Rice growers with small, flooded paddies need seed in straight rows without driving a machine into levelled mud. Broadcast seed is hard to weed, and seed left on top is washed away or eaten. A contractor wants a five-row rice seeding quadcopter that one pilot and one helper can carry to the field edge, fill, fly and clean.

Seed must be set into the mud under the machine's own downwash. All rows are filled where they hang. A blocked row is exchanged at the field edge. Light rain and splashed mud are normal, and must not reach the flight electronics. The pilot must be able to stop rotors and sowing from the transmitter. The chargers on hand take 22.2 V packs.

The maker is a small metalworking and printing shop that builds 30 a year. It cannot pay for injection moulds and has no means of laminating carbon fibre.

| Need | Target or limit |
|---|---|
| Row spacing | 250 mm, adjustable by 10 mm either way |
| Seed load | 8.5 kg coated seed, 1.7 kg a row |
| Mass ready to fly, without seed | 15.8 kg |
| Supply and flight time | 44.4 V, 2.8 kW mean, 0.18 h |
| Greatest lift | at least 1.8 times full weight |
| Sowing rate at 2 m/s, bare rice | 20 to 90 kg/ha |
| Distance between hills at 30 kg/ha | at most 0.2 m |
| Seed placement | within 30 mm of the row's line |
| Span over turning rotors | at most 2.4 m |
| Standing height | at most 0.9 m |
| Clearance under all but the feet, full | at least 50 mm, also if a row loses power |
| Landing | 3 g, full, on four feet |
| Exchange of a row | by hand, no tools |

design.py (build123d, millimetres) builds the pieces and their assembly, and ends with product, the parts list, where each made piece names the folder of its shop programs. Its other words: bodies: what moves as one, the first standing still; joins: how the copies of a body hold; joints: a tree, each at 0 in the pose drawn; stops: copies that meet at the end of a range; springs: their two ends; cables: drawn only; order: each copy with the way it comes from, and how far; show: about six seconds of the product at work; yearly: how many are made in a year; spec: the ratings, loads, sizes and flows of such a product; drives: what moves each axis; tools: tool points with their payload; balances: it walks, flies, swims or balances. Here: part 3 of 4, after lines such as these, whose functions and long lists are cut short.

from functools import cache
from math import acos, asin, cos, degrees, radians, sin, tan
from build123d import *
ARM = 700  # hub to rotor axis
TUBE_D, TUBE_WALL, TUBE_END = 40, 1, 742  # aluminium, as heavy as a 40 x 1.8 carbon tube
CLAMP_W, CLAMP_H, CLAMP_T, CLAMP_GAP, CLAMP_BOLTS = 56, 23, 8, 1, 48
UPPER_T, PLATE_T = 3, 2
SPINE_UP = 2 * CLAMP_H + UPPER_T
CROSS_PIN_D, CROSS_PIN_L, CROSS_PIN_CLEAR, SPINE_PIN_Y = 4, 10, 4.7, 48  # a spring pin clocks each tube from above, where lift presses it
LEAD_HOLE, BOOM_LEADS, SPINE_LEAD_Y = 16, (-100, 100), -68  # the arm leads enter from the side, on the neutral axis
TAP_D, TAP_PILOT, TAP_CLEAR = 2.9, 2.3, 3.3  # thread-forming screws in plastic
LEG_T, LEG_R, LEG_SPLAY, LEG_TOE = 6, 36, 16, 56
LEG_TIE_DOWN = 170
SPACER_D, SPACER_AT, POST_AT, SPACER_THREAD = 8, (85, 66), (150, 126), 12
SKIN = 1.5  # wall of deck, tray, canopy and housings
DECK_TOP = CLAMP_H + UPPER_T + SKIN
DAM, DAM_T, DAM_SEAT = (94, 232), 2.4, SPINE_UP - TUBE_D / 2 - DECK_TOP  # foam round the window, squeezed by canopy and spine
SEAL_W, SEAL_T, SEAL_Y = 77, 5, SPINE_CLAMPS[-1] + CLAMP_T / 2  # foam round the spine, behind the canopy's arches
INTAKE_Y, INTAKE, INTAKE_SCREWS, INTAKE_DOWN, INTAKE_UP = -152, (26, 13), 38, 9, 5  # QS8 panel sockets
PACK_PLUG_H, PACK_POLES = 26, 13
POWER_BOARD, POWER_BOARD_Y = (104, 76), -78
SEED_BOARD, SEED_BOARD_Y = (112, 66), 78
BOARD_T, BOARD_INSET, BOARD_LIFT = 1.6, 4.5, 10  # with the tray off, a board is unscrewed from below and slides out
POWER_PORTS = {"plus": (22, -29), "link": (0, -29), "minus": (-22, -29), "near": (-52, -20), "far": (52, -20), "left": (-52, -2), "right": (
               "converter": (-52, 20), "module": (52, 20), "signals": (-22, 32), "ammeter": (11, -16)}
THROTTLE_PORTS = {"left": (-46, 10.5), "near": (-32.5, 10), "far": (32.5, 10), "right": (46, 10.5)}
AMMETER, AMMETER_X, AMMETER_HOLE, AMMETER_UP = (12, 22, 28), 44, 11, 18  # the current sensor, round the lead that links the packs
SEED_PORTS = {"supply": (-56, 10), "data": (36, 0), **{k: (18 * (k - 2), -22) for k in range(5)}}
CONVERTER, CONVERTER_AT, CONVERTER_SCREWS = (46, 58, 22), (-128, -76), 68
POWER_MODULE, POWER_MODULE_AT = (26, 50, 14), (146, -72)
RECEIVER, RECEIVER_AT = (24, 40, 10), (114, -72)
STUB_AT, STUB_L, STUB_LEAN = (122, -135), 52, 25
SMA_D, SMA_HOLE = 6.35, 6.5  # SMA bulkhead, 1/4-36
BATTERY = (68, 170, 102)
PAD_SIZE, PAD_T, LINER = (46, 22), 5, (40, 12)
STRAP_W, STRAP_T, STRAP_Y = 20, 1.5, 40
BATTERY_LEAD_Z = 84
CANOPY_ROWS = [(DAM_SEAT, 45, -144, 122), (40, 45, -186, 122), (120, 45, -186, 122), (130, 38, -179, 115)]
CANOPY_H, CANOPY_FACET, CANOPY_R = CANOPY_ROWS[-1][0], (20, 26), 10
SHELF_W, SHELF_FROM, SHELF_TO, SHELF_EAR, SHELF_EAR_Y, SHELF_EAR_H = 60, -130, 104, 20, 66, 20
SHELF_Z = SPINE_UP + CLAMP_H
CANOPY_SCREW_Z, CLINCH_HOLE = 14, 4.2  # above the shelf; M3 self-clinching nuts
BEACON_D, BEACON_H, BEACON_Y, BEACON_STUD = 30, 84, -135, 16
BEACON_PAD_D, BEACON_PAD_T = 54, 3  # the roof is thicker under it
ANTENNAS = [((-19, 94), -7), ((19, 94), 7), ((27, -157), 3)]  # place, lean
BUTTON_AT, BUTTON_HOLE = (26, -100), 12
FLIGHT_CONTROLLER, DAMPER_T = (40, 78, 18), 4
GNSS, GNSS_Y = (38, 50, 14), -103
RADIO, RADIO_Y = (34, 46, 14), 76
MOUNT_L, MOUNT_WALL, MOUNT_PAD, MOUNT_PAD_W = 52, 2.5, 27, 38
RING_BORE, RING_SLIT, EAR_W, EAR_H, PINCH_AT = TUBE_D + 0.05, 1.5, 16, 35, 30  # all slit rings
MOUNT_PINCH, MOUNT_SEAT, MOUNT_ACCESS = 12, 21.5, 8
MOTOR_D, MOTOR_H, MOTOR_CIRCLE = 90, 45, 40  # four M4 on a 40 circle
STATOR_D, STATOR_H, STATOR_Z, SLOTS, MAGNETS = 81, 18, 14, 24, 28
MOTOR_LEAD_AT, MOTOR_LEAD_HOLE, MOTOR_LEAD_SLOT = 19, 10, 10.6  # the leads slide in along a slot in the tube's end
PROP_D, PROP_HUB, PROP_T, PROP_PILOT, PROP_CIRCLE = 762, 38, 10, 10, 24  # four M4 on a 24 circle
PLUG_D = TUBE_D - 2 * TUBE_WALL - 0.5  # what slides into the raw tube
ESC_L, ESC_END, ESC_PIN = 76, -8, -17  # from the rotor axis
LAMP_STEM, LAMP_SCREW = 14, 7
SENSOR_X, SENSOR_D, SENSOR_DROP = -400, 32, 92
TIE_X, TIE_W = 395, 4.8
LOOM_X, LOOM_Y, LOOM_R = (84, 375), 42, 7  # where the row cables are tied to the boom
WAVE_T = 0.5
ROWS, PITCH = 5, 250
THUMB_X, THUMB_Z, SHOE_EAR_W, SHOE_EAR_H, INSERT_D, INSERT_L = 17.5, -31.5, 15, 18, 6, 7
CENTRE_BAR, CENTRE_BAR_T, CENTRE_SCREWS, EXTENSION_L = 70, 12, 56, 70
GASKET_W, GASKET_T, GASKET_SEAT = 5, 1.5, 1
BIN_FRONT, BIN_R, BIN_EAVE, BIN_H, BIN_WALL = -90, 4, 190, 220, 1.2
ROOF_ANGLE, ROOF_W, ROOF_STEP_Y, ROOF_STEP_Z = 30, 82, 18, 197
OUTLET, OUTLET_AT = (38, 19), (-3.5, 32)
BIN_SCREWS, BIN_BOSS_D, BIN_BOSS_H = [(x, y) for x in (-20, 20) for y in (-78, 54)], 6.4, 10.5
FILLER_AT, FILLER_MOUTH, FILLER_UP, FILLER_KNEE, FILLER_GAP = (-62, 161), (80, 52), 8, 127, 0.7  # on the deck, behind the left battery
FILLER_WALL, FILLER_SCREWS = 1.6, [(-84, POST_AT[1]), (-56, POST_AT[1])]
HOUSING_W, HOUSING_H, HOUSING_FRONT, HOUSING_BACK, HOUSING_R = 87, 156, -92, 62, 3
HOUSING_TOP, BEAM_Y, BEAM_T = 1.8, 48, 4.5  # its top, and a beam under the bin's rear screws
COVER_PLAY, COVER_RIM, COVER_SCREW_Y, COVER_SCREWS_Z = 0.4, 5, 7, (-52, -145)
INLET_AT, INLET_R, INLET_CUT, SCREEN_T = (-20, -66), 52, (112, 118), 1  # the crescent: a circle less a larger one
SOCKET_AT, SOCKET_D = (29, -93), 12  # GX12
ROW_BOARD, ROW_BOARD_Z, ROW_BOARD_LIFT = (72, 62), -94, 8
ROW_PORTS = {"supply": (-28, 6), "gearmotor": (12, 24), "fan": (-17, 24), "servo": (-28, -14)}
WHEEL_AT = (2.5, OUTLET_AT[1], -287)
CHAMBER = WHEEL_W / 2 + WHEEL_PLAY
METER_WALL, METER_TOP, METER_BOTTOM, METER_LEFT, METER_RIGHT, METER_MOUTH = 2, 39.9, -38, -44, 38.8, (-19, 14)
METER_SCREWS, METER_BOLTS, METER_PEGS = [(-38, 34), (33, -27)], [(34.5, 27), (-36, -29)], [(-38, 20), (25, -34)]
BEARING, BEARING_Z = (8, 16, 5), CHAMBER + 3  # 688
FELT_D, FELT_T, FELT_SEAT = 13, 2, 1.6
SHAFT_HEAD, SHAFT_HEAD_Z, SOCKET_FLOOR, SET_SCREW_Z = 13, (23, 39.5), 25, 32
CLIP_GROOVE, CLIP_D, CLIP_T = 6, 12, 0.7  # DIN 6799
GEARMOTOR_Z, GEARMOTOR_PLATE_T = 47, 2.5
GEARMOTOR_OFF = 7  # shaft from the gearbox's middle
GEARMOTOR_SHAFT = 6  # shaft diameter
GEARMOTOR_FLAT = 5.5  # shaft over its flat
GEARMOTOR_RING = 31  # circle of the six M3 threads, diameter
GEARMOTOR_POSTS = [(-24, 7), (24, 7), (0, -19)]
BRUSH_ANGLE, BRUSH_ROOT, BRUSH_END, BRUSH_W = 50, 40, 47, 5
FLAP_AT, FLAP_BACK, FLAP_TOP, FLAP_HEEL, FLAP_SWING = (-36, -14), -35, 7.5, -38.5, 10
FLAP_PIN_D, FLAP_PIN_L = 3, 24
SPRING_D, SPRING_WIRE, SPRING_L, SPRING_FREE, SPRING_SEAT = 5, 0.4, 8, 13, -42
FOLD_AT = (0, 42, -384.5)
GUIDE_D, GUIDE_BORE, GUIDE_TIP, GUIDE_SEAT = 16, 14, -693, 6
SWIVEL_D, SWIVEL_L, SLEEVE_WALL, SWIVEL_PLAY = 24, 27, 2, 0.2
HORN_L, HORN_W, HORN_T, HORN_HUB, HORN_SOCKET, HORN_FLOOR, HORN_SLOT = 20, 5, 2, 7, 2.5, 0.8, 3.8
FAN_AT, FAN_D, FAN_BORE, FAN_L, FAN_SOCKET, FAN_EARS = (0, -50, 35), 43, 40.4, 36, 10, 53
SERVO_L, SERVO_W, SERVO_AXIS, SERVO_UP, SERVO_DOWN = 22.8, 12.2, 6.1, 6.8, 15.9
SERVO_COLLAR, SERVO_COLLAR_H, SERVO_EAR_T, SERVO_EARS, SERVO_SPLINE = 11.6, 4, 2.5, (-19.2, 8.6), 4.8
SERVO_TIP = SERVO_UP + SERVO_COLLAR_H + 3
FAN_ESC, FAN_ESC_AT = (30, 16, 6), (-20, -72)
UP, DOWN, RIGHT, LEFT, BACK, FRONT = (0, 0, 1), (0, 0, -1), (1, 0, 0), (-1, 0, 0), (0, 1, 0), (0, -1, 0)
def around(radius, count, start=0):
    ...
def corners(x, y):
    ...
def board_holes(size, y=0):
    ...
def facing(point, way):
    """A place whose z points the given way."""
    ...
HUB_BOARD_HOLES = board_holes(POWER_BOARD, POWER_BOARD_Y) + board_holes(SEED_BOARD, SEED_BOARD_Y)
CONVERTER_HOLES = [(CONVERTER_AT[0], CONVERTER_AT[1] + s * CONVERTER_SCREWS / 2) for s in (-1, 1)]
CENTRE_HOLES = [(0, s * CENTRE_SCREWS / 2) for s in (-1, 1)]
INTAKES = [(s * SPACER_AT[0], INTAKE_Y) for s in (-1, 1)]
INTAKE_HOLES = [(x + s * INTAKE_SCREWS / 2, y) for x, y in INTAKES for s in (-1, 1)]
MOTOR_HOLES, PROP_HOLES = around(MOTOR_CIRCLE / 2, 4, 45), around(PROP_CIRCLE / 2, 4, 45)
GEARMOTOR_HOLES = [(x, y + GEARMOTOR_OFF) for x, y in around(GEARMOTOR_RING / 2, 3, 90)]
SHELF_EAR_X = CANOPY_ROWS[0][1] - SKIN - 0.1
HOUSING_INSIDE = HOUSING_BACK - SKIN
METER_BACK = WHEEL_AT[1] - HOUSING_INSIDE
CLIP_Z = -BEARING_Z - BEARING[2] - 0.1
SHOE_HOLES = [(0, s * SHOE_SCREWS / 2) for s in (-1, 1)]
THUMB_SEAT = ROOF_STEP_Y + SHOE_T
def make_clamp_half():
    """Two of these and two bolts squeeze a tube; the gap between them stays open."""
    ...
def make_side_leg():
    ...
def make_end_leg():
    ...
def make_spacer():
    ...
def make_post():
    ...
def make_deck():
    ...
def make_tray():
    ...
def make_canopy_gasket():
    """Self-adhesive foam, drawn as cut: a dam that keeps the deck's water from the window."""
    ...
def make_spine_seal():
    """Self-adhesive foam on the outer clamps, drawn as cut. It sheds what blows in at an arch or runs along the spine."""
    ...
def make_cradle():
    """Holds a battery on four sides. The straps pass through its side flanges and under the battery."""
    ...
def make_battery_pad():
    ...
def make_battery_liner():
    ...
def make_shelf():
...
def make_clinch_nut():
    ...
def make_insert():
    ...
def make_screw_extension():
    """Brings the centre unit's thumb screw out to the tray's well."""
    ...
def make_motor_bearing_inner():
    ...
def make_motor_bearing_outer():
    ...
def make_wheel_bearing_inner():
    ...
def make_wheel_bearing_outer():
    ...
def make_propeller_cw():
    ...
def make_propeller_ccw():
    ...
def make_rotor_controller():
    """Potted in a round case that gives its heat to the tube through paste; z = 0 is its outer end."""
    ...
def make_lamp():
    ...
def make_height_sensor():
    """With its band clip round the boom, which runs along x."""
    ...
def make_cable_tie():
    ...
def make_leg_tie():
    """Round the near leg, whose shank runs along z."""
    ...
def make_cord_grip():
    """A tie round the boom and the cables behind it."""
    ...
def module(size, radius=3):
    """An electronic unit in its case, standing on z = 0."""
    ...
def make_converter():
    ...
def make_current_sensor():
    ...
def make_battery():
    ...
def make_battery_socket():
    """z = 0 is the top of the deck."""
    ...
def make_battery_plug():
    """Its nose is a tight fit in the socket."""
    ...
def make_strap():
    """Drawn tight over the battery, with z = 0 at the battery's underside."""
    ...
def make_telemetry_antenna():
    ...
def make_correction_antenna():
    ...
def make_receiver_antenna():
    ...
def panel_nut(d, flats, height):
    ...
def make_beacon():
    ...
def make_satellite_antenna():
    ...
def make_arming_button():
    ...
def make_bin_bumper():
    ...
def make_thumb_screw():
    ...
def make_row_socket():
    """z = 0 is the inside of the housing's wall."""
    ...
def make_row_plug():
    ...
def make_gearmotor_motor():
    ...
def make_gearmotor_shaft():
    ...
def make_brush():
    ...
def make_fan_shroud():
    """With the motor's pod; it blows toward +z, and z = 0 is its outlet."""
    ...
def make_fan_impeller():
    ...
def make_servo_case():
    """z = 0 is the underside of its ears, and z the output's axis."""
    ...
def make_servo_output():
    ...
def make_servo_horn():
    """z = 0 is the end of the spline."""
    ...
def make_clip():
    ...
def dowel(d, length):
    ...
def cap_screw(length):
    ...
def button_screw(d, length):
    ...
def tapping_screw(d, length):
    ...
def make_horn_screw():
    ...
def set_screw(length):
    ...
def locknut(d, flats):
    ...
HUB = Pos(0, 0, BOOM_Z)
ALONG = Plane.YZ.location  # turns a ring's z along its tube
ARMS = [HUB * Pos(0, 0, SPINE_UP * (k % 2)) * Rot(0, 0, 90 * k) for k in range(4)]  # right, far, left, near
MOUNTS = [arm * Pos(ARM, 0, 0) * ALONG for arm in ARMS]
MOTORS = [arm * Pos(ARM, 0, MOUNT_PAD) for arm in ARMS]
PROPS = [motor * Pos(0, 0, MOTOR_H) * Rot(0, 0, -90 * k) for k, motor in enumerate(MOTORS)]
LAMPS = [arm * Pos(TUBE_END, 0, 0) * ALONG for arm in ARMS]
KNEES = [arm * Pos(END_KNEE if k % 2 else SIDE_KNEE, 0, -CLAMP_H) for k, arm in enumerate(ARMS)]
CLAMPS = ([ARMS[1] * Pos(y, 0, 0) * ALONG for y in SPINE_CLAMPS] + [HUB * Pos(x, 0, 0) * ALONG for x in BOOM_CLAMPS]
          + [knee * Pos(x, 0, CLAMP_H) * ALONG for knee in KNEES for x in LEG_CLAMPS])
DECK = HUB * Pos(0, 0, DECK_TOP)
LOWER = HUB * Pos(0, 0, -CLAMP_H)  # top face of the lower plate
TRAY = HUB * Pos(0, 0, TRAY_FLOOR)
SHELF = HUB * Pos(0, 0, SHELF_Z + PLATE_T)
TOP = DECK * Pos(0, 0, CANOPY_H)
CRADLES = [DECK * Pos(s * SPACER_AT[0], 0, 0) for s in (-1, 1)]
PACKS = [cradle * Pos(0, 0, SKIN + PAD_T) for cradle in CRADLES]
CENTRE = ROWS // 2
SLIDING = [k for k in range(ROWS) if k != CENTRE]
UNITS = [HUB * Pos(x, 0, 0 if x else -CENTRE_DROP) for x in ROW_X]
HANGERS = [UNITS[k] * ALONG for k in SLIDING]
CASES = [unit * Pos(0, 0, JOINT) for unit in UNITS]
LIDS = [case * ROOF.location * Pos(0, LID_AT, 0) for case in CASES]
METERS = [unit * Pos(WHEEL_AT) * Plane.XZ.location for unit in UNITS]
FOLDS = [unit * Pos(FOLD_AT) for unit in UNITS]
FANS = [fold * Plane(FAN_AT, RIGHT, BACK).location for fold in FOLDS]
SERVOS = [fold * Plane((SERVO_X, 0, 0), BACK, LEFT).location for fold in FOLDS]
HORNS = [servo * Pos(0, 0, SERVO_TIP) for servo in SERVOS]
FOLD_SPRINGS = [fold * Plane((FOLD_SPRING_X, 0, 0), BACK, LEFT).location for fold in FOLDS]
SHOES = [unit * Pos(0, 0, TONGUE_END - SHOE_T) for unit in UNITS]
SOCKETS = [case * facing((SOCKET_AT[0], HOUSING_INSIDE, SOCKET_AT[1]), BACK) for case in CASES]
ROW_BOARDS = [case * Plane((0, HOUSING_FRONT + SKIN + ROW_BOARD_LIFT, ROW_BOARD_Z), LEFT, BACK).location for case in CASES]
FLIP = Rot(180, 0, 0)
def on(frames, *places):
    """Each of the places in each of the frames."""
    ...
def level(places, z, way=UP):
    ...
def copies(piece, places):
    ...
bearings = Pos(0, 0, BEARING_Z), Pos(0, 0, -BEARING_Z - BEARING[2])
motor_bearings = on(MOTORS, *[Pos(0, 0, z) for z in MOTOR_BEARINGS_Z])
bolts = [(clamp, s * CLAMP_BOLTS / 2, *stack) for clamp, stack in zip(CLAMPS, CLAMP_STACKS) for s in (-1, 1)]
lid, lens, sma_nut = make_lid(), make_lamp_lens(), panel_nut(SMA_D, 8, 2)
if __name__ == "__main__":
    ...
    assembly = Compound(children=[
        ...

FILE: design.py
        *copies(make_grommet(), [ARMS[0] * Pos(x, 0, 0) * Rot(90, 0, 0) for x in BOOM_LEADS] + [ARMS[1] * Pos(SPINE_LEAD_Y, 0, 0) * Rot(s * 90, 0, 0) for s in (-1, 1)]),  # Grommet
        *copies(make_clamp_half(), on(CLAMPS, Rot(0, 0, 180), Pos())),  # Clamp half
        *copies(cap_screw(60), [c * facing((x, CLAMP_H + above, 0), BACK) for c, x, above, _ in bolts]),  # Clamp bolt
        *copies(locknut(4, 7), [c * facing((x, -CLAMP_H - below, 0), FRONT) for c, x, _, below in bolts]),  # Clamp nut
        *copies(make_side_leg(), KNEES[::2]),  # Side leg
        *copies(make_end_leg(), KNEES[1::2]),  # End leg
        DECK * Rot(0, 180, 0) * make_deck(),  # Deck-1
        TRAY * make_tray(),  # Tray-1
        DECK * Pos(0, 0, (DAM_SEAT - DAM_T) / 2) * make_canopy_gasket(),  # Canopy gasket-1
        *copies(make_spine_seal(), [arm * Pos(SEAL_Y, 0, 0) * ALONG for arm in ARMS[1::2]]),  # Spine seal
        HUB * make_filler(),  # Filler-1
        *copies(tapping_screw(TAP_D, 13), on([DECK], *level(FILLER_SCREWS, 0))),  # Filler screw
        DECK * Pos(*FILLER_AT, FILLER_UP) * Rot(0, 0, 180) * lid,  # Filler lid-1
        *copies(make_spacer(), on([LOWER], *level(corners(*SPACER_AT), 0))),  # Spacer
        *copies(make_post(), on([TRAY], *level(corners(*POST_AT), SKIN))),  # Post
        *copies(button_screw(4, 12), on([DECK], *level(corners(*SPACER_AT), SKIN), *level(corners(*POST_AT), WAVE_T))),  # Deck screw
        *copies(button_screw(4, 12), on([LOWER], *level(corners(*SPACER_AT), -PLATE_T, DOWN))),  # Spacer screw
        *copies(button_screw(4, 12), on([TRAY], *level(corners(*POST_AT), -WAVE_T, DOWN))),  # Tray screw
        *copies(ring(4.3, 9, WAVE_T), on([DECK, TRAY * FLIP], *level(corners(*POST_AT), 0))),  # Wave washer
        *copies(make_battery_socket(), on([DECK], *level(INTAKES, 0))),  # Battery socket
        *copies(button_screw(3, 8), on([DECK], *level(INTAKE_HOLES, -SKIN - UPPER_T, DOWN))),  # Socket screw
        LOWER * Pos(0, POWER_BOARD_Y, BOARD_LIFT) * make_distribution_board(),  # Distribution board-1
        LOWER * Pos(0, SEED_BOARD_Y, BOARD_LIFT) * make_seeding_board(),  # Seeding board-1
        *copies(panel_nut(3, 5.5, BOARD_LIFT), on([LOWER], *level(HUB_BOARD_HOLES, 0))),  # Board standoff
        *copies(button_screw(3, 6), on([LOWER], *level(HUB_BOARD_HOLES, BOARD_LIFT + BOARD_T), *level(HUB_BOARD_HOLES, -PLATE_T, DOWN))),  # Board screw
        LOWER * Pos(*CONVERTER_AT) * make_converter(),  # Converter-1
        *copies(button_screw(3, 10), on([LOWER], *level(CONVERTER_HOLES, 3))),  # Converter screw
        *copies(locknut(3, 5.5), on([LOWER], *level(CONVERTER_HOLES, -PLATE_T, DOWN))),  # Converter nut
        LOWER * Pos(*POWER_MODULE_AT) * module(POWER_MODULE),  # Power module-1
        LOWER * Pos(AMMETER_X, INTAKE_Y) * make_current_sensor(),  # Current sensor-1
        LOWER * Pos(*RECEIVER_AT) * module(RECEIVER),  # Control receiver-1
        TRAY * Pos(*STUB_AT) * Rot(0, 180, 0) * make_receiver_antenna(),  # Receiver antenna-1
        *copies(make_cradle(), CRADLES),  # Battery cradle
        *copies(make_battery_pad(), on(CRADLES, *level([(0, -SPACER_AT[1]), (0, SPACER_AT[1])], SKIN))),  # Battery pad
        *copies(make_battery_liner(), on(PACKS, *[Rot(0, 0, 90 * k) * Pos(BATTERY[k % 2] / 2, 0, 8) * ALONG for k in range(4)])),  # Battery liner
        *copies(make_battery(), PACKS),  # Battery
        *copies(make_strap(), on(PACKS, Pos(0, -STRAP_Y), Pos(0, STRAP_Y))),  # Battery strap
        *copies(make_battery_plug(), on([DECK], *level(INTAKES, INTAKE_UP))),  # Battery plug
        HUB * Pos(0, 0, SHELF_Z) * make_shelf(),  # Shelf-1
        *copies(make_clinch_nut(), [HUB * facing((s * (SHELF_EAR_X - PLATE_T), y, SHELF_Z + CANOPY_SCREW_Z), (-s, 0, 0)) for s, y in corners(1, SHELF_EAR_Y)]),  # Shelf nut
        SHELF * make_damping_pad(),  # Damping pad-1
        SHELF * Pos(0, 0, DAMPER_T) * module(FLIGHT_CONTROLLER, 6),  # Flight controller-1
        SHELF * Pos(0, GNSS_Y) * module(GNSS),  # Satellite receiver-1
        SHELF * Pos(0, RADIO_Y) * module(RADIO),  # Telemetry radio-1
        DECK * make_canopy(),  # Canopy-1
        *copies(button_screw(3, 6), [HUB * facing((s * CANOPY_ROWS[0][1], y, SHELF_Z + CANOPY_SCREW_Z), (s, 0, 0)) for s, y in corners(1, SHELF_EAR_Y)]),  # Canopy screw
        TOP * Pos(0, BEACON_Y) * make_beacon(),  # Status beacon-1
        TOP * Pos(0, BEACON_Y) * make_satellite_antenna(),  # Satellite antenna-1
        TOP * Pos(0, BEACON_Y, -BEACON_PAD_T) * FLIP * panel_nut(BEACON_STUD, 22, 5),  # Beacon nut-1
        *copies(make_telemetry_antenna(), [TOP * Pos(*at) * Rot(0, 0, 180 * (lean < 0)) for at, lean in ANTENNAS[:2]]),  # Telemetry antenna
        TOP * Pos(*ANTENNAS[2][0]) * make_correction_antenna(),  # Correction antenna-1
        *copies(sma_nut, on([TOP], *level([at for at, _ in ANTENNAS], -SKIN, DOWN)) + [TRAY * Pos(*STUB_AT, SKIN)]),  # Antenna nut
        TOP * Pos(*BUTTON_AT) * make_arming_button(),  # Arming button-1
        TOP * Pos(*BUTTON_AT, -SKIN) * FLIP * panel_nut(BUTTON_HOLE, 14, 2),  # Button nut-1
        HUB * Pos(SENSOR_X, 0, 0) * make_height_sensor(),  # Height sensor-1
        HUB * Pos(TIE_X, 0, 0) * make_cable_tie(),  # Cable tie-1
        KNEES[3] * Pos(0, 0, -LEG_T / 2) * Rot(0, -LEG_SPLAY, 0) * Pos(0, 0, -LEG_TIE_DOWN) * Rot(0, 0, -90) * make_leg_tie(),  # Leg tie-1
        *copies(make_cord_grip(), on([HUB], *[Pos(s * x, 0, 0) * ALONG for x in LOOM_X for s in (-1, 1)])),  # Cord grip
        # rotors
        *copies(make_motor_mount(), MOUNTS),  # Motor mount
        *copies(cap_screw(16), on(MOUNTS, *[facing((EAR_W / 2, -PINCH_AT, s * MOUNT_PINCH), RIGHT) for s in (-1, 1)])),  # Mount screw, thread lock
        *copies(cap_screw(12), on(MOUNTS, *[facing((x, MOUNT_SEAT, z), FRONT) for x, z in MOTOR_HOLES])),  # Motor screw, thread lock
        *copies(make_motor_base(), MOTORS),  # Motor base
        *copies(make_motor_stator(), on(MOTORS, Pos(0, 0, STATOR_Z))),  # Motor stator
        *copies(make_motor_winding(), on(MOTORS, Pos(0, 0, STATOR_Z))),  # Motor winding
        *copies(make_motor_bearing_outer(), motor_bearings),  # Motor bearing outer ring
        *copies(make_motor_bearing_inner(), motor_bearings),  # Motor bearing inner ring
        *copies(make_motor_bell(), on(PROPS, Pos(0, 0, -MOTOR_H))),  # Motor bell
        *copies(make_propeller_cw(), PROPS[::2]),  # Propeller CW
        *copies(make_propeller_ccw(), PROPS[1::2]),  # Propeller CCW
        *copies(make_propeller_washer(), on(PROPS, Pos(0, 0, PROP_T))),  # Hub washer
        *copies(button_screw(4, 20), on(PROPS, *level(PROP_HOLES, PROP_T + PLATE_T))),  # Hub screw, thread lock
        *copies(make_rotor_controller(), on(MOUNTS, Pos(0, 0, ESC_END))),  # Speed controller
        *copies(button_screw(4, 12), on(MOUNTS, facing((TUBE_D / 2 + MOUNT_WALL, 0, ESC_PIN), RIGHT))),  # Pin screw, thread lock
        *copies(ring(8.5, MOTOR_LEAD_HOLE - 0.1, 10), on(MOTORS, Pos(MOTOR_LEAD_AT, 0, -10))),  # Lead bush
        *copies(make_lamp(), LAMPS),  # Lamp
        *copies(lens, LAMPS[:2] + LAMPS[3:]),  # White lens
        LAMPS[2] * lens,  # Red lens-1
        *copies(button_screw(3, 8), on(LAMPS, facing((0, -TUBE_D / 2, -LAMP_SCREW), FRONT))),  # Lamp screw
        # row units
        *copies(make_hanger(), HANGERS),  # Hanger
        *copies(cap_screw(16), on(HANGERS, facing((EAR_W / 2, PINCH_AT, 0), RIGHT))),  # Hanger screw
        UNITS[CENTRE] * Pos(0, 0, CENTRE_TOP) * ALONG * make_centre_hanger(),  # Centre hanger-1
        *copies(button_screw(4, 10), on([LOWER], *level(CENTRE_HOLES, 0))),  # Centre screw, thread lock
        *copies(make_shoe(), SHOES),  # Shoe
        *copies(button_screw(4, 10), on(SHOES, *level(SHOE_HOLES, 0, DOWN))),  # Shoe screw, thread lock
        *copies(make_thumb_screw(), [unit * facing((THUMB_X, THUMB_SEAT + EXTENSION_L * (k == CENTRE), THUMB_Z), BACK) for k, unit in enumerate(UNITS)]),  # Thumb screw
        UNITS[CENTRE] * Plane((THUMB_X, THUMB_SEAT, THUMB_Z), UP, BACK).location * make_screw_extension(),  # Screw extension-1
        *copies(make_bin(), CASES),  # Bin
        *copies(make_bin_roof(), [CASES[k] for k in SLIDING]),  # Bin roof
        CASES[CENTRE] * make_centre_roof(),  # Centre roof-1
        *copies(make_insert(), on(UNITS, facing((THUMB_X, ROOF_STEP_Y, THUMB_Z), BACK))),  # Roof insert
        *copies(make_bin_bumper(), [CASES[k] * Pos(0, 0, BIN_EAVE) for k in SLIDING]),  # Bin bumper
        LIDS[0] * lid,  # White lid-1
        *copies(lid, LIDS[1:]),  # Red lid
        *copies(make_gasket(), on(CASES, Pos(*OUTLET_AT, (GASKET_SEAT - GASKET_T) / 2))),  # Outlet gasket
        *copies(make_housing(), CASES),  # Housing
        *copies(tapping_screw(TAP_D, 9.5), on(CASES, *level(BIN_SCREWS[::2], -HOUSING_TOP, DOWN))),  # Bin screw
        *copies(tapping_screw(TAP_D, 13), on(CASES, *level(BIN_SCREWS[1::2], -BEAM_T, DOWN))),  # Rear bin screw
        *copies(make_inlet_screen(), on(CASES, INLET.location * Pos(0, 0, -SCREEN_T))),  # Inlet screen
        *copies(make_row_socket(), SOCKETS),  # Row socket
        *copies(panel_nut(SOCKET_D, 14, 2), on(SOCKETS, Pos(0, 0, SKIN))),  # Socket nut
        *copies(make_row_plug(), SOCKETS),  # Row plug
        *copies(make_cover(), on(CASES, Pos(0, HOUSING_FRONT))),  # Cover
        *copies(tapping_screw(TAP_D, 9.5), on(CASES, *[facing((s * HOUSING_W / 2, HOUSING_FRONT + COVER_SCREW_Y, z), (s, 0, 0)) for s in (-1, 1) for z in COVER_SCREWS_Z])),  # Cover screw
        *copies(make_row_board(), ROW_BOARDS),  # Row board
        *copies(tapping_screw(TAP_D, 9.5), on(ROW_BOARDS, *level(board_holes(ROW_BOARD), BOARD_T))),  # Row board screw
        *copies(module(FAN_ESC, 1.5), on(CASES, FAN_ESC_SEAT.location)),  # Fan controller

        *copies(make_meter_body(), METERS),  # Meter body
        *copies(make_meter_cover(), METERS),  # Meter cover
        *copies(tapping_screw(TAP_D, 9.5), on(METERS, *level(METER_SCREWS, -CHAMBER - METER_WALL, DOWN))),  # Meter screw
        *copies(tapping_screw(TAP_D, 32), on(METERS, *level(METER_BOLTS, METER_BACK - SKIN, DOWN))),  # Long meter screw
        *copies(make_wheel_bearing_outer(), on(METERS, *bearings)),  # Wheel bearing outer ring
        *copies(make_wheel_bearing_inner(), on(METERS, *bearings)),  # Wheel bearing inner ring
        *copies(make_felt_washer(), on(METERS, *[turn * Pos(0, 0, BEARING_Z - FELT_T) for turn in (Pos(), FLIP)])),  # Felt washer
        *copies(make_wheel_shaft(), METERS),  # Wheel shaft
        *copies(make_seed_wheel(), METERS),  # Seed wheel
        *copies(make_clip(), on(METERS, Pos(0, 0, CLIP_Z - CLIP_T) * Rot(0, 0, 90))),  # Shaft clip
        *copies(set_screw(4), on(METERS, facing((0, GEARMOTOR_FLAT - GEARMOTOR_SHAFT / 2 + 4, SET_SCREW_Z), BACK))),  # Set screw, thread lock
        *copies(make_brush(), on(METERS, Rot(0, 0, BRUSH_ANGLE))),  # Brush
        *copies(make_flap(), METERS),  # Flap
        *copies(dowel(FLAP_PIN_D, FLAP_PIN_L), on(METERS, Pos(*FLAP_AT, -FLAP_PIN_L / 2))),  # Flap pin
        *copies(make_flap_spring(), on(METERS, facing((SPRING_SEAT, 0, 0), RIGHT))),  # Flap spring
        *copies(make_gearmotor_plate(), on(METERS, Pos(0, 0, GEARMOTOR_Z - GEARMOTOR_PLATE_T))),  # Gearmotor plate
        *copies(tapping_screw(TAP_D, 9.5), on(METERS, *level(GEARMOTOR_POSTS, GEARMOTOR_Z))),  # Plate screw
        *copies(make_gearmotor_motor(), on(METERS, Pos(0, 0, GEARMOTOR_Z) * FLIP)),  # Gearmotor
        *copies(make_gearmotor_shaft(), on(METERS, Pos(0, 0, GEARMOTOR_Z) * Rot(0, 180, 0))),  # Gearmotor shaft
        *copies(button_screw(3, 5), on(METERS, *level(GEARMOTOR_HOLES, GEARMOTOR_Z - GEARMOTOR_PLATE_T, DOWN))),  # Gearmotor screw, thread lock
        *copies(make_duct(), FOLDS),  # Duct
        *copies(tapping_screw(TAP_D, 9.5), on(CASES, *[facing((x, HOUSING_BACK, z), BACK) for x, z in DUCT_SCREWS_AT])),  # Duct screw
        *copies(make_fan_shroud(), FANS),  # Fan motor
        *copies(make_fan_impeller(), FANS),  # Fan impeller
        *copies(tapping_screw(TAP_D, 9.5), on(FANS, *level(around(FAN_EARS / 2, 2), -FAN_SOCKET - 2, DOWN))),  # Fan screw
        *copies(make_swivel(), on(FOLDS, ALONG)),  # Swivel
        *copies(make_guide_tube(), on(UNITS, Pos(0, FOLD_AT[1], GUIDE_TIP))),  # Guide tube
        *copies(set_screw(5), on(FOLDS, facing((0, SWIVEL_D / 2 - 0.1, 0), BACK))),  # Tube screw
        *copies(make_fold_spring(), FOLD_SPRINGS),  # Fold spring
        *copies(tapping_screw(TAP_D, 6.5), on(FOLDS, facing(ANCHOR, LEFT))),  # Spring screw
        *copies(make_servo_horn(), HORNS),  # Servo horn
        *copies(make_horn_screw(), on(HORNS, Pos(0, 0, HORN_FLOOR))),  # Horn screw
        *copies(make_servo_case(), SERVOS),  # Servo case
        *copies(make_servo_output(), SERVOS),  # Servo output
        *copies(tapping_screw(2, 8), on(SERVOS, *level([(x, 0) for x in SERVO_EARS], 0, DOWN))),  # Servo screw
    ])


# ======== Product


def made(folder, material, finish, **more):
    return {"folder": folder, "material": material, "finish": finish, **more}


def bought(name, material, finish, grams, **more):
    return {"bought": name, "material": material, "finish": finish, "grams": grams, **more}


def standard(name, finish="stainless steel"):
    return {"bought": name, "material": "stainless steel 304", "finish": finish}


def thread(d, pitch, start, end, male=False):
    return {"male": male, "d": d, "pitch": pitch, "from": list(start), "to": list(end)}


def tapped(d, pitch, places, z0, z1):
    return [thread(d, pitch, (x, y, z0), (x, y, z1)) for x, y in places]


AXIS = [(0, 0)]
ALLOY, SHEET, ANODISED, BLACK, WHITE, RED = "aluminium 6061-T6", "aluminium 5052-H32", "black anodised", "black plastic", "#efeee6 plastic", "#d81e24 paint"
SPRING_ALLOY = "aluminium 7075-T6"
MOTOR = "brushless outrunner motor 8118, 100 KV, 44.4 V, 2500 W, 13.5 kgf, with bullet plugs"
GEARMOTOR = "gear motor 37 mm, 12 V, 100 rpm, 0.35 N m, encoder"
FAN = "ducted fan 40 mm with brushless motor, 12 V, 25 W, 30000 rpm"
SERVO = "hobby servo micro 16 g, metal gears, potentiometer, 0.3 N m"
LAMP = "LED arm lamp 12 V 1 W, for 40 mm tube"
BEACON = "LED status mast 5 V with compass and RTK satellite antenna"
SMA_STUD = [thread(SMA_D, 0.706, (0, 0, 0), (0, 0, -8), True)]

pieces = {
    "Upper plate": made("upper_plate", ALLOY, ANODISED),
    "Lower plate": made("lower_plate", ALLOY, ANODISED),
    "Boom": made("boom", ALLOY, ANODISED),
    "Spine": made("spine", ALLOY, ANODISED),
    "Clamp half": made("clamp_half", ALLOY, ANODISED),
    "Side leg": made("side_leg", SPRING_ALLOY, ANODISED),
    "End leg": made("end_leg", SPRING_ALLOY, ANODISED),
    "Deck": made("deck", "ASA", "#1f2024 plastic"),
    "Tray": made("tray", "ASA", WHITE),
    "Spacer": made("spacer", ALLOY, ANODISED),
    "Post": made("post", ALLOY, ANODISED),
    "Distribution board": made("distribution_board", "FR4", "green plastic"),
    "Seeding board": made("seeding_board", "FR4", "green plastic"),
    "Row board": made("row_board", "FR4", "green plastic"),
    "Battery cradle": made("battery_cradle", SHEET, ANODISED),
    "Battery pad": made("battery_pad", "rubber EPDM", "black rubber"),
    "Battery liner": made("battery_liner", "rubber EPDM", "black rubber"),
    "Shelf": made("shelf", SHEET, ANODISED),
    "Damping pad": made("damping_pad", "foam", "dark grey foam"),
    "Canopy gasket": made("canopy_gasket", "foam", "dark grey foam"),
    "Spine seal": made("spine_seal", "foam", "dark grey foam"),
    "Canopy": made("canopy", "PA12", RED),
    "Motor mount": made("motor_mount", ALLOY, ANODISED),
    "Hub washer": made("hub_washer", SHEET, ANODISED),
    "Hanger": made("hanger", ALLOY, ANODISED),
    "Centre hanger": made("centre_hanger", ALLOY, ANODISED),
    "Shoe": made("shoe", SHEET, ANODISED),
    "Bin": made("bin", "ASA", WHITE),
    "Bin roof": made("bin_roof", "PA12", WHITE),
    "Centre roof": made("centre_roof", "PA12", WHITE),
    "Filler": made("filler", "PA12", BLACK),
    "White lid": made("lid", "PA12", WHITE),
    "Red lid": made("lid", "PA12", "#d81e24 plastic"),
    "Filler lid": made("lid", "PA12", BLACK),
    "Outlet gasket": made("outlet_gasket", "foam", "dark grey foam"),
    "Housing": made("housing", "ASA", WHITE),
    "Inlet screen": made("inlet_screen", "ASA", BLACK),
    "Cover": made("cover", "PA12", "#e8202a plastic"),
    "Meter body": made("meter_body", "PA12", "grey plastic"),
    "Meter cover": made("meter_cover", "PA12", "grey plastic"),
    "Felt washer": made("felt_washer", "felt", "grey felt"),
    "Wheel shaft": made("wheel_shaft", "stainless steel 303", "stainless steel"),
    "Seed wheel": made("seed_wheel", "acetal (POM)", "white plastic"),
    "Flap": made("flap", "PA12", "yellow plastic"),
    "Flap spring": made("flap_spring", "stainless steel 304", "stainless steel"),
    "Gearmotor plate": made("gearmotor_plate", SHEET, ANODISED),
    "Duct": made("duct", "PA12", "dark grey plastic"),
    "Swivel": made("swivel", "acetal (POM)", BLACK),
    "Fold spring": made("fold_spring", "stainless spring steel 301", "stainless steel"),
    "Guide tube": made("guide_tube", "PVC", BLACK),
    "Motor base": bought(MOTOR, "aluminium", ANODISED, 85, threads=tapped(4, 0.7, MOTOR_HOLES, 0, 8)),
    "Motor stator": bought(MOTOR, "electrical steel", "steel", 240),
    "Motor winding": bought(MOTOR, "copper", "copper", 100),
    "Motor bell": bought(MOTOR, "aluminium", "#3c0d14 paint", 175, threads=tapped(4, 0.7, PROP_HOLES, MOTOR_H, MOTOR_H - 9)),
    "Motor bearing outer ring": bought(MOTOR, "steel", "steel", 7),
    "Motor bearing inner ring": bought(MOTOR, "steel", "steel", 3),
    "Propeller CW": bought("carbon propeller 30 x 10.5 inch, clockwise", "carbon composite", "#17181c plastic", 100),
    "Propeller CCW": bought("carbon propeller 30 x 10.5 inch, anticlockwise", "carbon composite", "#17181c plastic", 100),
    "Speed controller": bought("sensorless speed controller 80 A, 44.4 V, potted, with bullet sockets, for 40 mm tube", "aluminium", "aluminium", 95,
                               threads=[thread(4, 0.7, (PLUG_D / 2, 0, ESC_PIN - ESC_END), (7, 0, ESC_PIN - ESC_END))]),
    "Lamp": bought(LAMP, "PA6", BLACK, 10, threads=[thread(3, 0.5, (0, -PLUG_D / 2, -LAMP_SCREW), (0, -10.5, -LAMP_SCREW))]),
    "White lens": bought(LAMP, "PC", "#f6f2ff plastic", 3),
    "Red lens": bought(LAMP, "PC", "#e8484a plastic", 3),
    # Each pack's own protection is its fuse
    "Battery": bought("lithium polymer battery 22.2 V 16 Ah, 15 C, cased, with protection and thermistor", "lithium cells", "#1b1a1c plastic", 2150),
    "Battery plug": bought("anti-spark plug QS8-S, 110 A, 300 A peak", "PA6", BLACK, 19),
    "Battery socket": bought("panel socket QS8, shrouded, 110 A, 300 A peak", "PA6", BLACK, 20, threads=tapped(3, 0.5, around(INTAKE_SCREWS / 2, 2), 0, INTAKE_UP)),
    "Battery strap": bought("hook-and-loop strap 20 x 500 with buckle", "fabric", "black fabric", 11, flexible=True),
    "Cross pin": bought(f"slotted spring pin ISO 8752 {CROSS_PIN_D} x {CROSS_PIN_L}, heavy duty, stainless", "stainless steel", "stainless steel", 0.6),
    "Grommet": bought("rubber grommet for a 16 mm hole, 16 x 12, 1 mm panel", "rubber", "black rubber", 1.2, flexible=True),
    "Lead bush": bought("insulating bush 10 x 8.5 x 10, nylon", "PA6", BLACK, 0.3),
    "Converter": bought("DC converter 100 V to 12 V, 20 A, potted", "aluminium", "aluminium", 110),
    "Power module": bought("power module 100 V to 5 V, 5 A", "PA6", BLACK, 25),
    "Current sensor": bought("Hall current sensor 300 A, 5 V, for an 11 mm lead", "PA6", BLACK, 15),
    "Control receiver": bought("radio control receiver 2.4 GHz, 5 V", "PA6", BLACK, 12),
    "Flight controller": bought("flight controller with gyroscopes and barometer, 5 V", "PA6", BLACK, 60),
    "Satellite receiver": bought("RTK satellite receiver, 5 V", "PA6", "dark grey plastic", 30),
    "Telemetry radio": bought("telemetry radio 900 MHz, 5 V", "PA6", "dark grey plastic", 28),
    "Status beacon": bought(BEACON, "PC", "#c9f5dc plastic", 22, threads=[thread(BEACON_STUD, 1, (0, 0, 0), (0, 0, -9), True)]),
    "Satellite antenna": bought(BEACON, "ASA", "#c23a34 plastic", 30),
    "Beacon nut": bought("hex lock nut M16x1", "PA6", BLACK, 1, threads=tapped(BEACON_STUD, 1, AXIS, 0, 5)),
    "Telemetry antenna": bought("whip antenna 900 MHz, 120 long, SMA bulkhead", "TPU", BLACK, 12, threads=SMA_STUD),
    "Correction antenna": bought("whip antenna 450 MHz, 148 long, SMA bulkhead", "TPU", BLACK, 13, threads=SMA_STUD),
    "Receiver antenna": bought("stub antenna 2.4 GHz, 52 long, SMA bulkhead", "TPU", BLACK, 6, threads=SMA_STUD),
    "Antenna nut": bought("SMA bulkhead nut 1/4-36", "stainless steel", "stainless steel", 0.4, threads=tapped(SMA_D, 0.706, AXIS, 0, 2)),
    "Arming button": bought("arming and stop push button 12 mm with rubber boot", "PA6", BLACK, 8,
                            threads=[thread(BUTTON_HOLE, 1, (0, 0, 0), (0, 0, -10), True)]),
    "Button nut": bought("hex lock nut M12x1", "PA6", BLACK, 1, threads=tapped(BUTTON_HOLE, 1, AXIS, 0, 2)),
    "Height sensor": bought("radar height sensor 5 V with band clip for 40 mm tube", "PA6", "#2a1414 plastic", 45),
    "Cable tie": bought("cable tie 4.8 x 200, nylon", "PA6", BLACK, 1, flexible=True),
    "Leg tie": bought("cable tie 4.8 x 120, nylon", "PA6", WHITE, 0.7, flexible=True),
    "Cord grip": bought("cable tie 4.8 x 250, nylon", "PA6", BLACK, 1, flexible=True),
    "Board standoff": bought("hexagon standoff M3 x 10, female-female, 5.5 across flats, brass, nickel plated", "brass", "nickel", 1.8,
                             threads=tapped(3, 0.5, AXIS, 0, BOARD_LIFT / 2) + tapped(3, 0.5, AXIS, BOARD_LIFT, BOARD_LIFT / 2)),
    "Bin bumper": bought("self-adhesive rubber strip 15 x 1.5", "rubber EPDM", "black rubber", 13, flexible=True),
    "Thumb screw": bought("knurled thumb screw M5 x 12, with collar and nylon patch, head 20 x 11.5", "stainless steel 303", "stainless steel", 15.5,
                          threads=[thread(5, 0.8, (0, 0, 0), (0, 0, -12), True)]),
    "Screw extension": bought(f"hexagon standoff M5 x {EXTENSION_L}, male-female, 8 across flats, stainless", "stainless steel 303", "stainless steel", 30,
                              threads=[thread(5, 0.8, (0, 0, 0), (0, 0, -12), True), *tapped(5, 0.8, AXIS, EXTENSION_L, EXTENSION_L - 14)]),
    "Roof insert": standard(f"INSERT M5x{INSERT_L}", "brass") | {"material": "brass"},
    "Row socket": bought("GX12 panel socket, 4 pins, 5 A", "zinc", "nickel", 6, threads=[thread(SOCKET_D, 1, (0, 0, 0), (0, 0, 9.5), True)]),
    "Socket nut": bought("hex lock nut M12x1", "brass", "nickel", 1, threads=tapped(SOCKET_D, 1, AXIS, 0, 2)),
    "Row plug": bought("GX12 cable plug with boot, 4 contacts, 5 A", "zinc", "black rubber", 12, threads=tapped(SOCKET_D, 1, AXIS, 4.5, 9.5)),
    "Fan controller": bought("brushless speed controller 20 A, 12 V", "PA6", BLACK, 6),
    "Gearmotor": bought(GEARMOTOR, "steel", "zinc steel", 170, threads=tapped(3, 0.5, [(x, y - GEARMOTOR_OFF) for x, y in around(GEARMOTOR_RING / 2, 6, 30)], 0, -3)),
    "Gearmotor shaft": bought(GEARMOTOR, "steel", "steel", 7),
    "Fan motor": bought(FAN, "PA6-GF30", BLACK, 32),
    "Fan impeller": bought(FAN, "PA6-GF30", BLACK, 4),
    "Servo case": bought(SERVO, "PA6-GF30", BLACK, 15.3),
    "Servo output": bought(SERVO, "brass", "brass", 0.7, threads=tapped(2, 0.4, AXIS, SERVO_TIP, SERVO_TIP - 5)),
    "Servo horn": bought("double horn for a 4.8 mm spline, 21 teeth, 20 long", "PA6-GF30", BLACK, 0.3),
    "Brush": bought("nylon strip brush 5 x 17, 19 long", "PA6", BLACK, 1),
    "Wheel bearing outer ring": standard("BEARING 688"),
    "Wheel bearing inner ring": standard("BEARING 688"),
    "Flap pin": standard(f"ISO2338 {FLAP_PIN_D}x{FLAP_PIN_L}"),
    "Shaft clip": standard(f"DIN6799 {CLIP_GROOVE}"),
    "Set screw, thread lock": standard("ISO4026 M3x4"),
    "Tube screw": standard("ISO4026 M3x5"),
    "Horn screw": standard("ISO7045 M2x4"),
    "Clamp bolt": standard("ISO4762 M4x60", "blackened steel"),  # tightened to 1.2 N m, for the thin tubes
    "Clamp nut": standard("ISO10511 M4", "blackened steel"),
    "Converter nut": standard("ISO10511 M3"),
    "Shelf nut": standard("CLINCH M3"),
    "Motor screw, thread lock": standard("ISO4762 M4x12"),
    "Hub screw, thread lock": standard("ISO7380 M4x20", "blackened steel"),
    "Wave washer": standard("DIN137 M4"),
    "Centre screw, thread lock": standard("ISO7380 M4x10"),
    "Shoe screw, thread lock": standard("ISO7380 M4x10"),
    "Converter screw": standard("ISO7380 M3x10"),
    "Gearmotor screw, thread lock": standard("ISO7380 M3x5"),  # a longer one would reach the gears
    "Long meter screw": standard("TAPPING 2.9x32"),
    "Rear bin screw": standard("TAPPING 2.9x13"),
    "Filler screw": standard("TAPPING 2.9x13"),
    "Spring screw": standard("TAPPING 2.9x6.5"),
    "Servo screw": standard("TAPPING 2x8"),
    # Thread lock cracks ASA, so the other screws in tapped metal are ordered with a nylon patch and drawn plain
    **{name: standard("ISO4762 M4x16", "blackened steel") for name in ("Mount screw, thread lock", "Hanger screw")},
    **{name: standard("ISO7380 M4x12") for name in ("Deck screw", "Spacer screw", "Tray screw", "Pin screw, thread lock")},
    **{f"{name} screw": standard("ISO7380 M3x6") for name in ("Board", "Canopy")},
    **{f"{name} screw": standard("ISO7380 M3x8") for name in ("Lamp", "Socket")},
    **{f"{name} screw": standard("TAPPING 2.9x9.5") for name in ("Bin", "Cover", "Meter", "Plate", "Duct", "Fan", "Row board")},
}


def of(k, name, count=1):
    """The copies of a piece in set k, where each set has count of them."""
    return [f"{name}-{k * count + n + 1}" for n in range(count)]


def one(k, *names):
    return [f"{name}-{k + 1}" for name in names]


def every(name, count):
    return of(0, name, count)


def point(frame, *at):
    return [round(v, 2) for v in (frame * Pos(*at)).position]


def way(frame, direction):
    return [round(v, 4) for v in (frame * Pos(*direction)).position - frame.position]


THRUST = 132  # of one rotor at most, in newtons
SIDES = ("right", "far", "left", "near")
ARM_TUBES = ("Boom-1", "Spine-1") * 2
PROPELLERS = ("Propeller CW-1", "Propeller CCW-1", "Propeller CW-2", "Propeller CCW-2")
LENSES = ("White lens-1", "White lens-2", "Red lens-1", "White lens-3")
LEGS = ("Side leg-1", "End leg-1", "Side leg-2", "End leg-2")
LID_NAMES = ["White lid-1", *every("Red lid", ROWS - 1)]
HANGER_OF = {k: n for n, k in enumerate(SLIDING)}
ROOF_NAMES = [f"Bin roof-{HANGER_OF[k] + 1}" if k in SLIDING else "Centre roof-1" for k in range(ROWS)]
ROW_BODY = [f"row {k + 1}" if k in SLIDING else "frame" for k in range(ROWS)]
# Travel of the sliding rows toward -x and +x, until the bin meets a leg, the height sensor, the cable tie or the tray.
ROW_TRAVEL = {0: (-53.7, 37.8), 1: (-87.8, 13.6), 3: (-13.6, 99.8), 4: (-59.8, 53.7)}
ROW_FIXED = {"Shoe": 1, "Shoe screw, thread lock": 2, "Thumb screw": 1, "Roof insert": 1, "Bin": 1, "Outlet gasket": 1,
             "Housing": 1, "Bin screw": 2, "Rear bin screw": 2, "Inlet screen": 1, "Row socket": 1,
             "Socket nut": 1, "Row plug": 1, "Cover": 1, "Cover screw": 4, "Row board": 1, "Row board screw": 4, "Fan controller": 1,
             "Meter body": 1, "Meter cover": 1, "Meter screw": 2, "Long meter screw": 2, "Wheel bearing outer ring": 2, "Felt washer": 2,
             "Brush": 1, "Flap pin": 1, "Flap spring": 1, "Gearmotor plate": 1, "Plate screw": 3, "Gearmotor": 1, "Gearmotor screw, thread lock": 3,
             "Duct": 1, "Duct screw": 2, "Fan motor": 1, "Fan screw": 2, "Servo case": 1, "Servo screw": 2, "Fold spring": 1, "Spring screw": 1}

bodies, joints, stops, springs, drives, joins = {"frame": ["Upper plate-1"]}, [], [], [], [], []


def hinge(name, base, at, axis, members, **more):
    bodies[name] = members
    joints.append({"name": name, "type": "hinge", "on": base, "moves": name, "at": at, "axis": list(axis), **more})


def drive(joint, by, rated, peak, speed):
    drives.append({"joint": joint, "by": by, "rated": rated, "peak": peak, "speed": speed, "brake": False})


for k, side in enumerate(SIDES):
    hinge(f"{side} rotor", "frame", point(MOTORS[k], 0, 0, 0), UP,
          [*one(k, "Motor bell", "Hub washer"), PROPELLERS[k], *of(k, "Motor bearing inner ring", 2), *of(k, "Hub screw, thread lock", 4)])
    drive(f"{side} rotor", one(k, "Motor stator", "Motor bell"), 2.6, 5.3, 26400)
    joins += [[f"Motor mount-{k + 1}", ARM_TUBES[k], "clamp"], [*one(k, "Lead bush", "Motor mount"), "glue"],
              [LENSES[k], f"Lamp-{k + 1}", "glue"]]  # the lamp is sold with its lens on
    joins += [[half, ARM_TUBES[k], "clamp"] for half in of(4 + k, "Clamp half", 4)]

for k in range(ROWS):
    n, base = k + 1, ROW_BODY[k]
    if k in SLIDING:
        hanger, screw_name, bumper = one(HANGER_OF[k], "Hanger", "Hanger screw", "Bin bumper")
        bodies[base] = [hanger, screw_name, bumper, ROOF_NAMES[k], LID_NAMES[k], *[c for name, count in ROW_FIXED.items() for c in of(k, name, count)]]
        joints.append({"name": base, "type": "slide", "on": "frame", "moves": base, "at": point(UNITS[k], 0, 0, 0), "axis": list(RIGHT),
                       "range": list(ROW_TRAVEL[k]), "holds_by": [hanger, "Boom-1"]})
        joins.append([bumper, ROOF_NAMES[k], "glue"])
    hinge(f"wheel {n}", base, point(METERS[k], 0, 0, 0), BACK,
          [*one(k, "Wheel shaft", "Seed wheel", "Shaft clip", "Set screw, thread lock", "Gearmotor shaft"), *of(k, "Wheel bearing inner ring", 2)])
    hinge(f"fan {n}", base, point(FANS[k], 0, 0, 0), BACK, one(k, "Fan impeller"))
    hinge(f"tube {n}", base, point(FOLDS[k], 0, 0, 0), LEFT, one(k, "Swivel", "Guide tube", "Tube screw", "Servo output", "Servo horn", "Horn screw"), range=[0, 90])
    hinge(f"flap {n}", base, point(METERS[k], *FLAP_AT, 0), FRONT, one(k, "Flap"), range=[0, FLAP_SWING])
    drive(f"wheel {n}", one(k, "Gearmotor", "Gearmotor shaft"), 0.35, 1.2, 600)
    drive(f"fan {n}", one(k, "Fan motor", "Fan impeller"), 0.006, 0.012, 180000)
    drive(f"tube {n}", one(k, "Servo case", "Servo output"), 0.1, 0.3, 300)
    stops += [{"joint": f"flap {n}", "at": at, "between": one(k, "Flap", "Meter body")} for at in (0, FLAP_SWING)]
    springs.append({"copy": f"Flap spring-{n}", "from": [base, point(METERS[k], SPRING_SEAT, 0, 0)],
                    "to": [f"flap {n}", point(METERS[k], SPRING_SEAT + SPRING_L, 0, 0)]})
    springs.append({"copy": f"Fold spring-{n}", "from": [base, point(FOLD_SPRINGS[k], *FOLD_LEG_TIP)],
                    "to": [f"tube {n}", point(FOLD_SPRINGS[k], *TANG_TIP)]})
    front, rear = of(k, "Wheel bearing outer ring", 2)
    joins += [[LID_NAMES[k], ROOF_NAMES[k], "snap"], [front, f"Meter body-{n}", "glue"], [rear, f"Meter cover-{n}", "glue"],
              [ROOF_NAMES[k], f"Bin-{n}", "glue"], [f"Roof insert-{n}", ROOF_NAMES[k], "press"], [*one(k, "Inlet screen", "Housing"), "glue"],
              # These two and the bumpers stick by their adhesive backs, and peel off to be changed
              *[[*one(k, name, "Housing"), "glue"] for name in ("Outlet gasket", "Fan controller")],
              [*one(k, "Servo output", "Servo horn"), "press"],
              [*one(k, "Shaft clip", "Wheel shaft"), "snap"]]

joins += [[grommet, tube, "snap"] for k, tube in enumerate(ARM_TUBES[:2]) for grommet in of(k, "Grommet", 2)]
joins += [[nut, "Shelf-1", "press"] for nut in every("Shelf nut", 4)]
joins += [["Canopy gasket-1", "Deck-1", "glue"], ["Spine seal-1", "Clamp half-8", "glue"], ["Spine seal-2", "Clamp half-2", "glue"],
          ["Filler lid-1", "Filler-1", "snap"], ["Cross pin-1", "Upper plate-1", "press"], ["Cross pin-2", "Shelf-1", "press"],
          ["Screw extension-1", f"Thumb screw-{CENTRE + 1}", "glue"]]  # epoxy, so that the two turn out as one
joins += [["Height sensor-1", "Boom-1", "clamp"], ["Cable tie-1", "Boom-1", "tie"], ["Leg tie-1", LEGS[3], "tie"],
          *[[grip, "Boom-1", "tie"] for grip in every("Cord grip", 4)],
          ["Satellite antenna-1", "Status beacon-1", "glue"],  # the mast is sold with its antenna on
          # The modules sit on double-sided tape, and peel off to be changed
          *[[f"{name}-1", "Lower plate-1", "glue"] for name in ("Power module", "Control receiver", "Current sensor")], ["Damping pad-1", "Shelf-1", "glue"],
          ["Flight controller-1", "Damping pad-1", "glue"], ["Satellite receiver-1", "Shelf-1", "glue"], ["Telemetry radio-1", "Shelf-1", "glue"],
          *[[half, "Spine-1", "clamp"] for half in of(0, "Clamp half", 8)], *[[half, "Boom-1", "clamp"] for half in of(1, "Clamp half", 8)]]
for k in range(2):
    joins += [[*one(k, "Battery plug", "Battery socket"), "press"],  # its contacts grip it, and a hand pulls it out
              *[[pad, f"Battery cradle-{k + 1}", "glue"] for pad in of(k, "Battery pad", 2) + of(k, "Battery liner", 4)],
              # Each strap is drawn tight through its buckle and closed by hook and loop
              *[[strap, held, "tie"] for strap in of(k, "Battery strap", 2) for held in one(k, "Battery", "Battery cradle")]]


# ---- Cables


def cable(d, finish, *runs, beside=(0, 0, 0), radius=None):
    """Straight from corner to corner, with bends of 3.3 diameters. Each run is (body, frame, corner, corner, ...).
    A wire of a bundle starts beside the path, and keeps its place round the bundle's bends."""
    path = [(body, Vector(point(frame, *at))) for body, frame, *ats in runs for at in ats]
    ways, side = [(b - a).normalized() for (_, a), (_, b) in zip(path, path[1:])], Vector(beside)
    through = [(path[0][0], path[0][1] + side, ways[0])]
    for (body, corner), before, after in zip(path[1:], ways, ways[1:]):
        angle = before.get_angle(after)
        reach = (radius or 3.3 * d) * tan(radians(angle) / 2)
        through.append((body, corner - before * reach + side, before))
        side = side.rotate(Axis((0, 0, 0), before.cross(after)), angle) if side.length else side
        through.append((body, corner + after * reach + side, after))
    through.append((path[-1][0], path[-1][1] + side, ways[-1]))
    return {"d": d, "finish": finish, "through": [[body, [round(v, 2) for v in at], [round(v, 3) for v in to]] for body, at, to in through]}


def hub_cable(d, *path, finish="black rubber"):
    return cable(d, finish, ("frame", HUB, *path))


BOARD_TOP = BOARD_LIFT + BOARD_T - CLAMP_H
PLUG_Z = BOARD_TOP + 4  # axis of a plug that lies flat on a board
LUG_Z = AMMETER_UP - CLAMP_H  # and of a lead whose ring lug lies on a stud
POWER = {name: (x, y + POWER_BOARD_Y) for name, (x, y) in POWER_PORTS.items()}
SEED = {name: (x, y + SEED_BOARD_Y) for name, (x, y) in SEED_PORTS.items()}
ESC_BACK = ARM + ESC_END - ESC_L
PILOT_Z = SHELF_Z + PLATE_T + DAMPER_T + FLIGHT_CONTROLLER[2] / 2
PILOT_TOP, PILOT_X, PILOT_Y = PILOT_Z + FLIGHT_CONTROLLER[2] / 2, FLIGHT_CONTROLLER[0] / 2, FLIGHT_CONTROLLER[1] / 2
RADIO_TOP, ROOF_Z = SHELF_Z + PLATE_T + RADIO[2], DECK_TOP + CANOPY_H
BATTERY_Z = DECK_TOP + SKIN + PAD_T + BATTERY_LEAD_Z


def to_pilot(x, y, end):
    """Up through plate and deck, past the shelf's ear and into the side of the flight controller."""
    s, t = x / abs(x), y / abs(y)
    return (x, y, 36), (x, t * 50, 62), (x, end, PILOT_Z), (s * PILOT_X, end, PILOT_Z)


def battery_leads(s):
    """The pack's own leads to its plug, and on from the socket to the board's studs. The inner leads meet on the middle one."""
    for pole, colour in ((1, "red rubber"), (-1, "black rubber")):
        lead = s * SPACER_AT[0] + pole * PACK_POLES / 2
        x, y = POWER["link" if pole != s else "plus" if s > 0 else "minus"]
        lug = [(x, y, LUG_Z)] if pole == s else [(s * 4, INTAKE_Y, LUG_Z), (s * 4, y, LUG_Z)]
        yield hub_cable(6.5, (lead, -BATTERY[1] / 2, BATTERY_Z), (lead, INTAKE_Y, BATTERY_Z), (lead, INTAKE_Y, DECK_TOP + INTAKE_UP + PACK_PLUG_H), finish=colour)
        yield hub_cable(6.5, (lead, INTAKE_Y, DECK_TOP - INTAKE_DOWN), (lead, INTAKE_Y, LUG_Z), *lug, finish=colour)


def cores(d, colours, step, body, frame, *path):
    """Wires that run side by side, a step apart."""
    return [cable(d, f"{colour} rubber", (body, frame, *[Vector(at) + Vector(step) * (n - (len(colours) - 1) / 2) for at in path]))
            for n, colour in enumerate(colours)]


def arm_cables(k):
    """Supply and signal to the speed controller, its three phases, and the lamp's lead."""
    (x, y), arm, s = POWER[SIDES[k]], ("frame", ARMS[k]), 1 if k < 2 else -1
    port = THROTTLE_PORTS[SIDES[k]][0], THROTTLE_PORTS[SIDES[k]][1] + POWER_BOARD_Y
    if k % 2:
        shared = (0, s * ESC_BACK, SPINE_UP), (0, SPINE_LEAD_Y, SPINE_UP), (s * 35, SPINE_LEAD_Y, SPINE_UP)
        supply = (s * 35, SPINE_LEAD_Y, 12), (s * 74, SPINE_LEAD_Y, 12), (s * 74, y, PLUG_Z)
        signal, pair, under = [(s * 35, SPINE_LEAD_Y, BOARD_TOP)], Vector(RIGHT), Vector(DOWN)
    else:
        shared = (s * ESC_BACK, 0, 0), (s * BOOM_LEADS[1], 0, 0), (s * BOOM_LEADS[1], -45, 0)
        supply = [(s * BOOM_LEADS[1], y, PLUG_Z)]
        signal, pair, under = [(*port, 8), (*port, BOARD_TOP)], Vector(UP), Vector(BACK)
    for colour, pole in (("red", 1), ("black", -1)):
        yield cable(4.5, f"{colour} rubber", ("frame", HUB, *shared, *supply, (x, y, PLUG_Z)), beside=pair * pole * 2.3, radius=16)
    yield cable(2, "white rubber", ("frame", HUB, *shared, *signal), beside=under * 2.5, radius=16)
    for u, v in around(2.1, 3):
        yield cable(3.5, "black rubber", (*arm, (ARM + ESC_END, v, 4 - u), (ARM + MOTOR_LEAD_AT + u, v, 4 - u),
                                          (ARM + MOTOR_LEAD_AT + u, v, MOUNT_PAD + 6), (ARM + 28, 2 * v, MOUNT_PAD + STATOR_Z - 2)))
    yield cable(2, "red rubber", (*arm, (ARM + ESC_END, 0, -8), (TUBE_END - LAMP_STEM, 0, -8)))


def row_cables(k):
    """From the seeding board to the unit's plug, and the five leads inside the unit."""
    (x, y), (px, pz), s, body = SEED[k], SOCKET_AT, 1 if k > CENTRE else -1, ROW_BODY[k]
    inside, face = (body, CASES[k]), HOUSING_FRONT + SKIN + ROW_BOARD_LIFT + BOARD_T
    plug = (px, 128, 60), (px, 128, pz), (px, HOUSING_INSIDE + 35, pz)
    if k == CENTRE:
        yield cable(5, "black rubber", ("frame", HUB, (x, y, BOARD_TOP), (x, y, 12), (px, 128, 12)), (*inside, *plug[1:]))
    elif abs(k - CENTRE) == 1:
        yield cable(5, "black rubber", ("frame", HUB, (x, y, BOARD_TOP), (x, y, 15), (s * 55, 46, 15), (s * 74, LOOM_Y + 2, 2.7), (s * 100, LOOM_Y + 2, 2.7),
                                        (s * 145, 37, -2), (s * 225, 37, -2)),
                    (*inside, (px + s * 45, 128, 240), *plug))
    else:
        yield cable(5, "black rubber", ("frame", HUB, (x, y, BOARD_TOP), (x, y, 10), (s * 72, LOOM_Y + 2, -2.7), (s * 100, LOOM_Y + 2, -2.7),
                                        (s * 145, 37, -11), (s * 300, 37, -11), (s * 355, LOOM_Y + 2, 0), (s * 395, LOOM_Y + 2, 0)),
                    (*inside, (px - s * 45, 128, 235), *plug), radius=15)
    port = {name: (-u, ROW_BOARD_Z + v) for name, (u, v) in ROW_PORTS.items()}
    esc_x, (esc_y, esc_z) = FAN_ESC_SEAT.origin.X - FAN_ESC[2] / 2, FAN_ESC_AT
    x, z = port["supply"]
    yield cable(4, "black rubber", (*inside, (px, HOUSING_INSIDE - 10, pz), (px, 34, pz), (x, 10, z), (x, face, z)))
    x, z = port["gearmotor"]
    yield from cores(1.6, ("red", "grey", "black"), (1, 1, 1), *inside, (WHEEL_AT[0] - 7.5, -76, -24), (-22, -76, -24), (-22, -76, -48), (x, -68, z), (x, face, z))
    x, z = port["fan"]
    yield from cores(1.8, ("red", "white", "black"), (0, 0, 1.8), *inside, (x, face, z), (x, -66, z), (esc_x, -48, esc_z), (esc_x, esc_y - FAN_ESC[0] / 2, esc_z))
    yield from cores(1.8, ("red", "yellow", "black"), (0, 1.8, 0), *inside, (esc_x, -28, esc_z - FAN_ESC[1] / 2), (esc_x, -28, -96), (19.8, -28, -96))
    x, z = port["servo"]
    yield from cores(1.3, ("orange", "red", "brown"), (1.3, 0, 0), *inside, (37, FOLD_AT[1] + SERVO_AXIS, TUNNEL_Z), (37, 56, TUNNEL_Z),
                     (37, 56, TUNNEL_Z + 11), (37, -42, TUNNEL_Z + 11), (x, -63, z), (x, face, z))
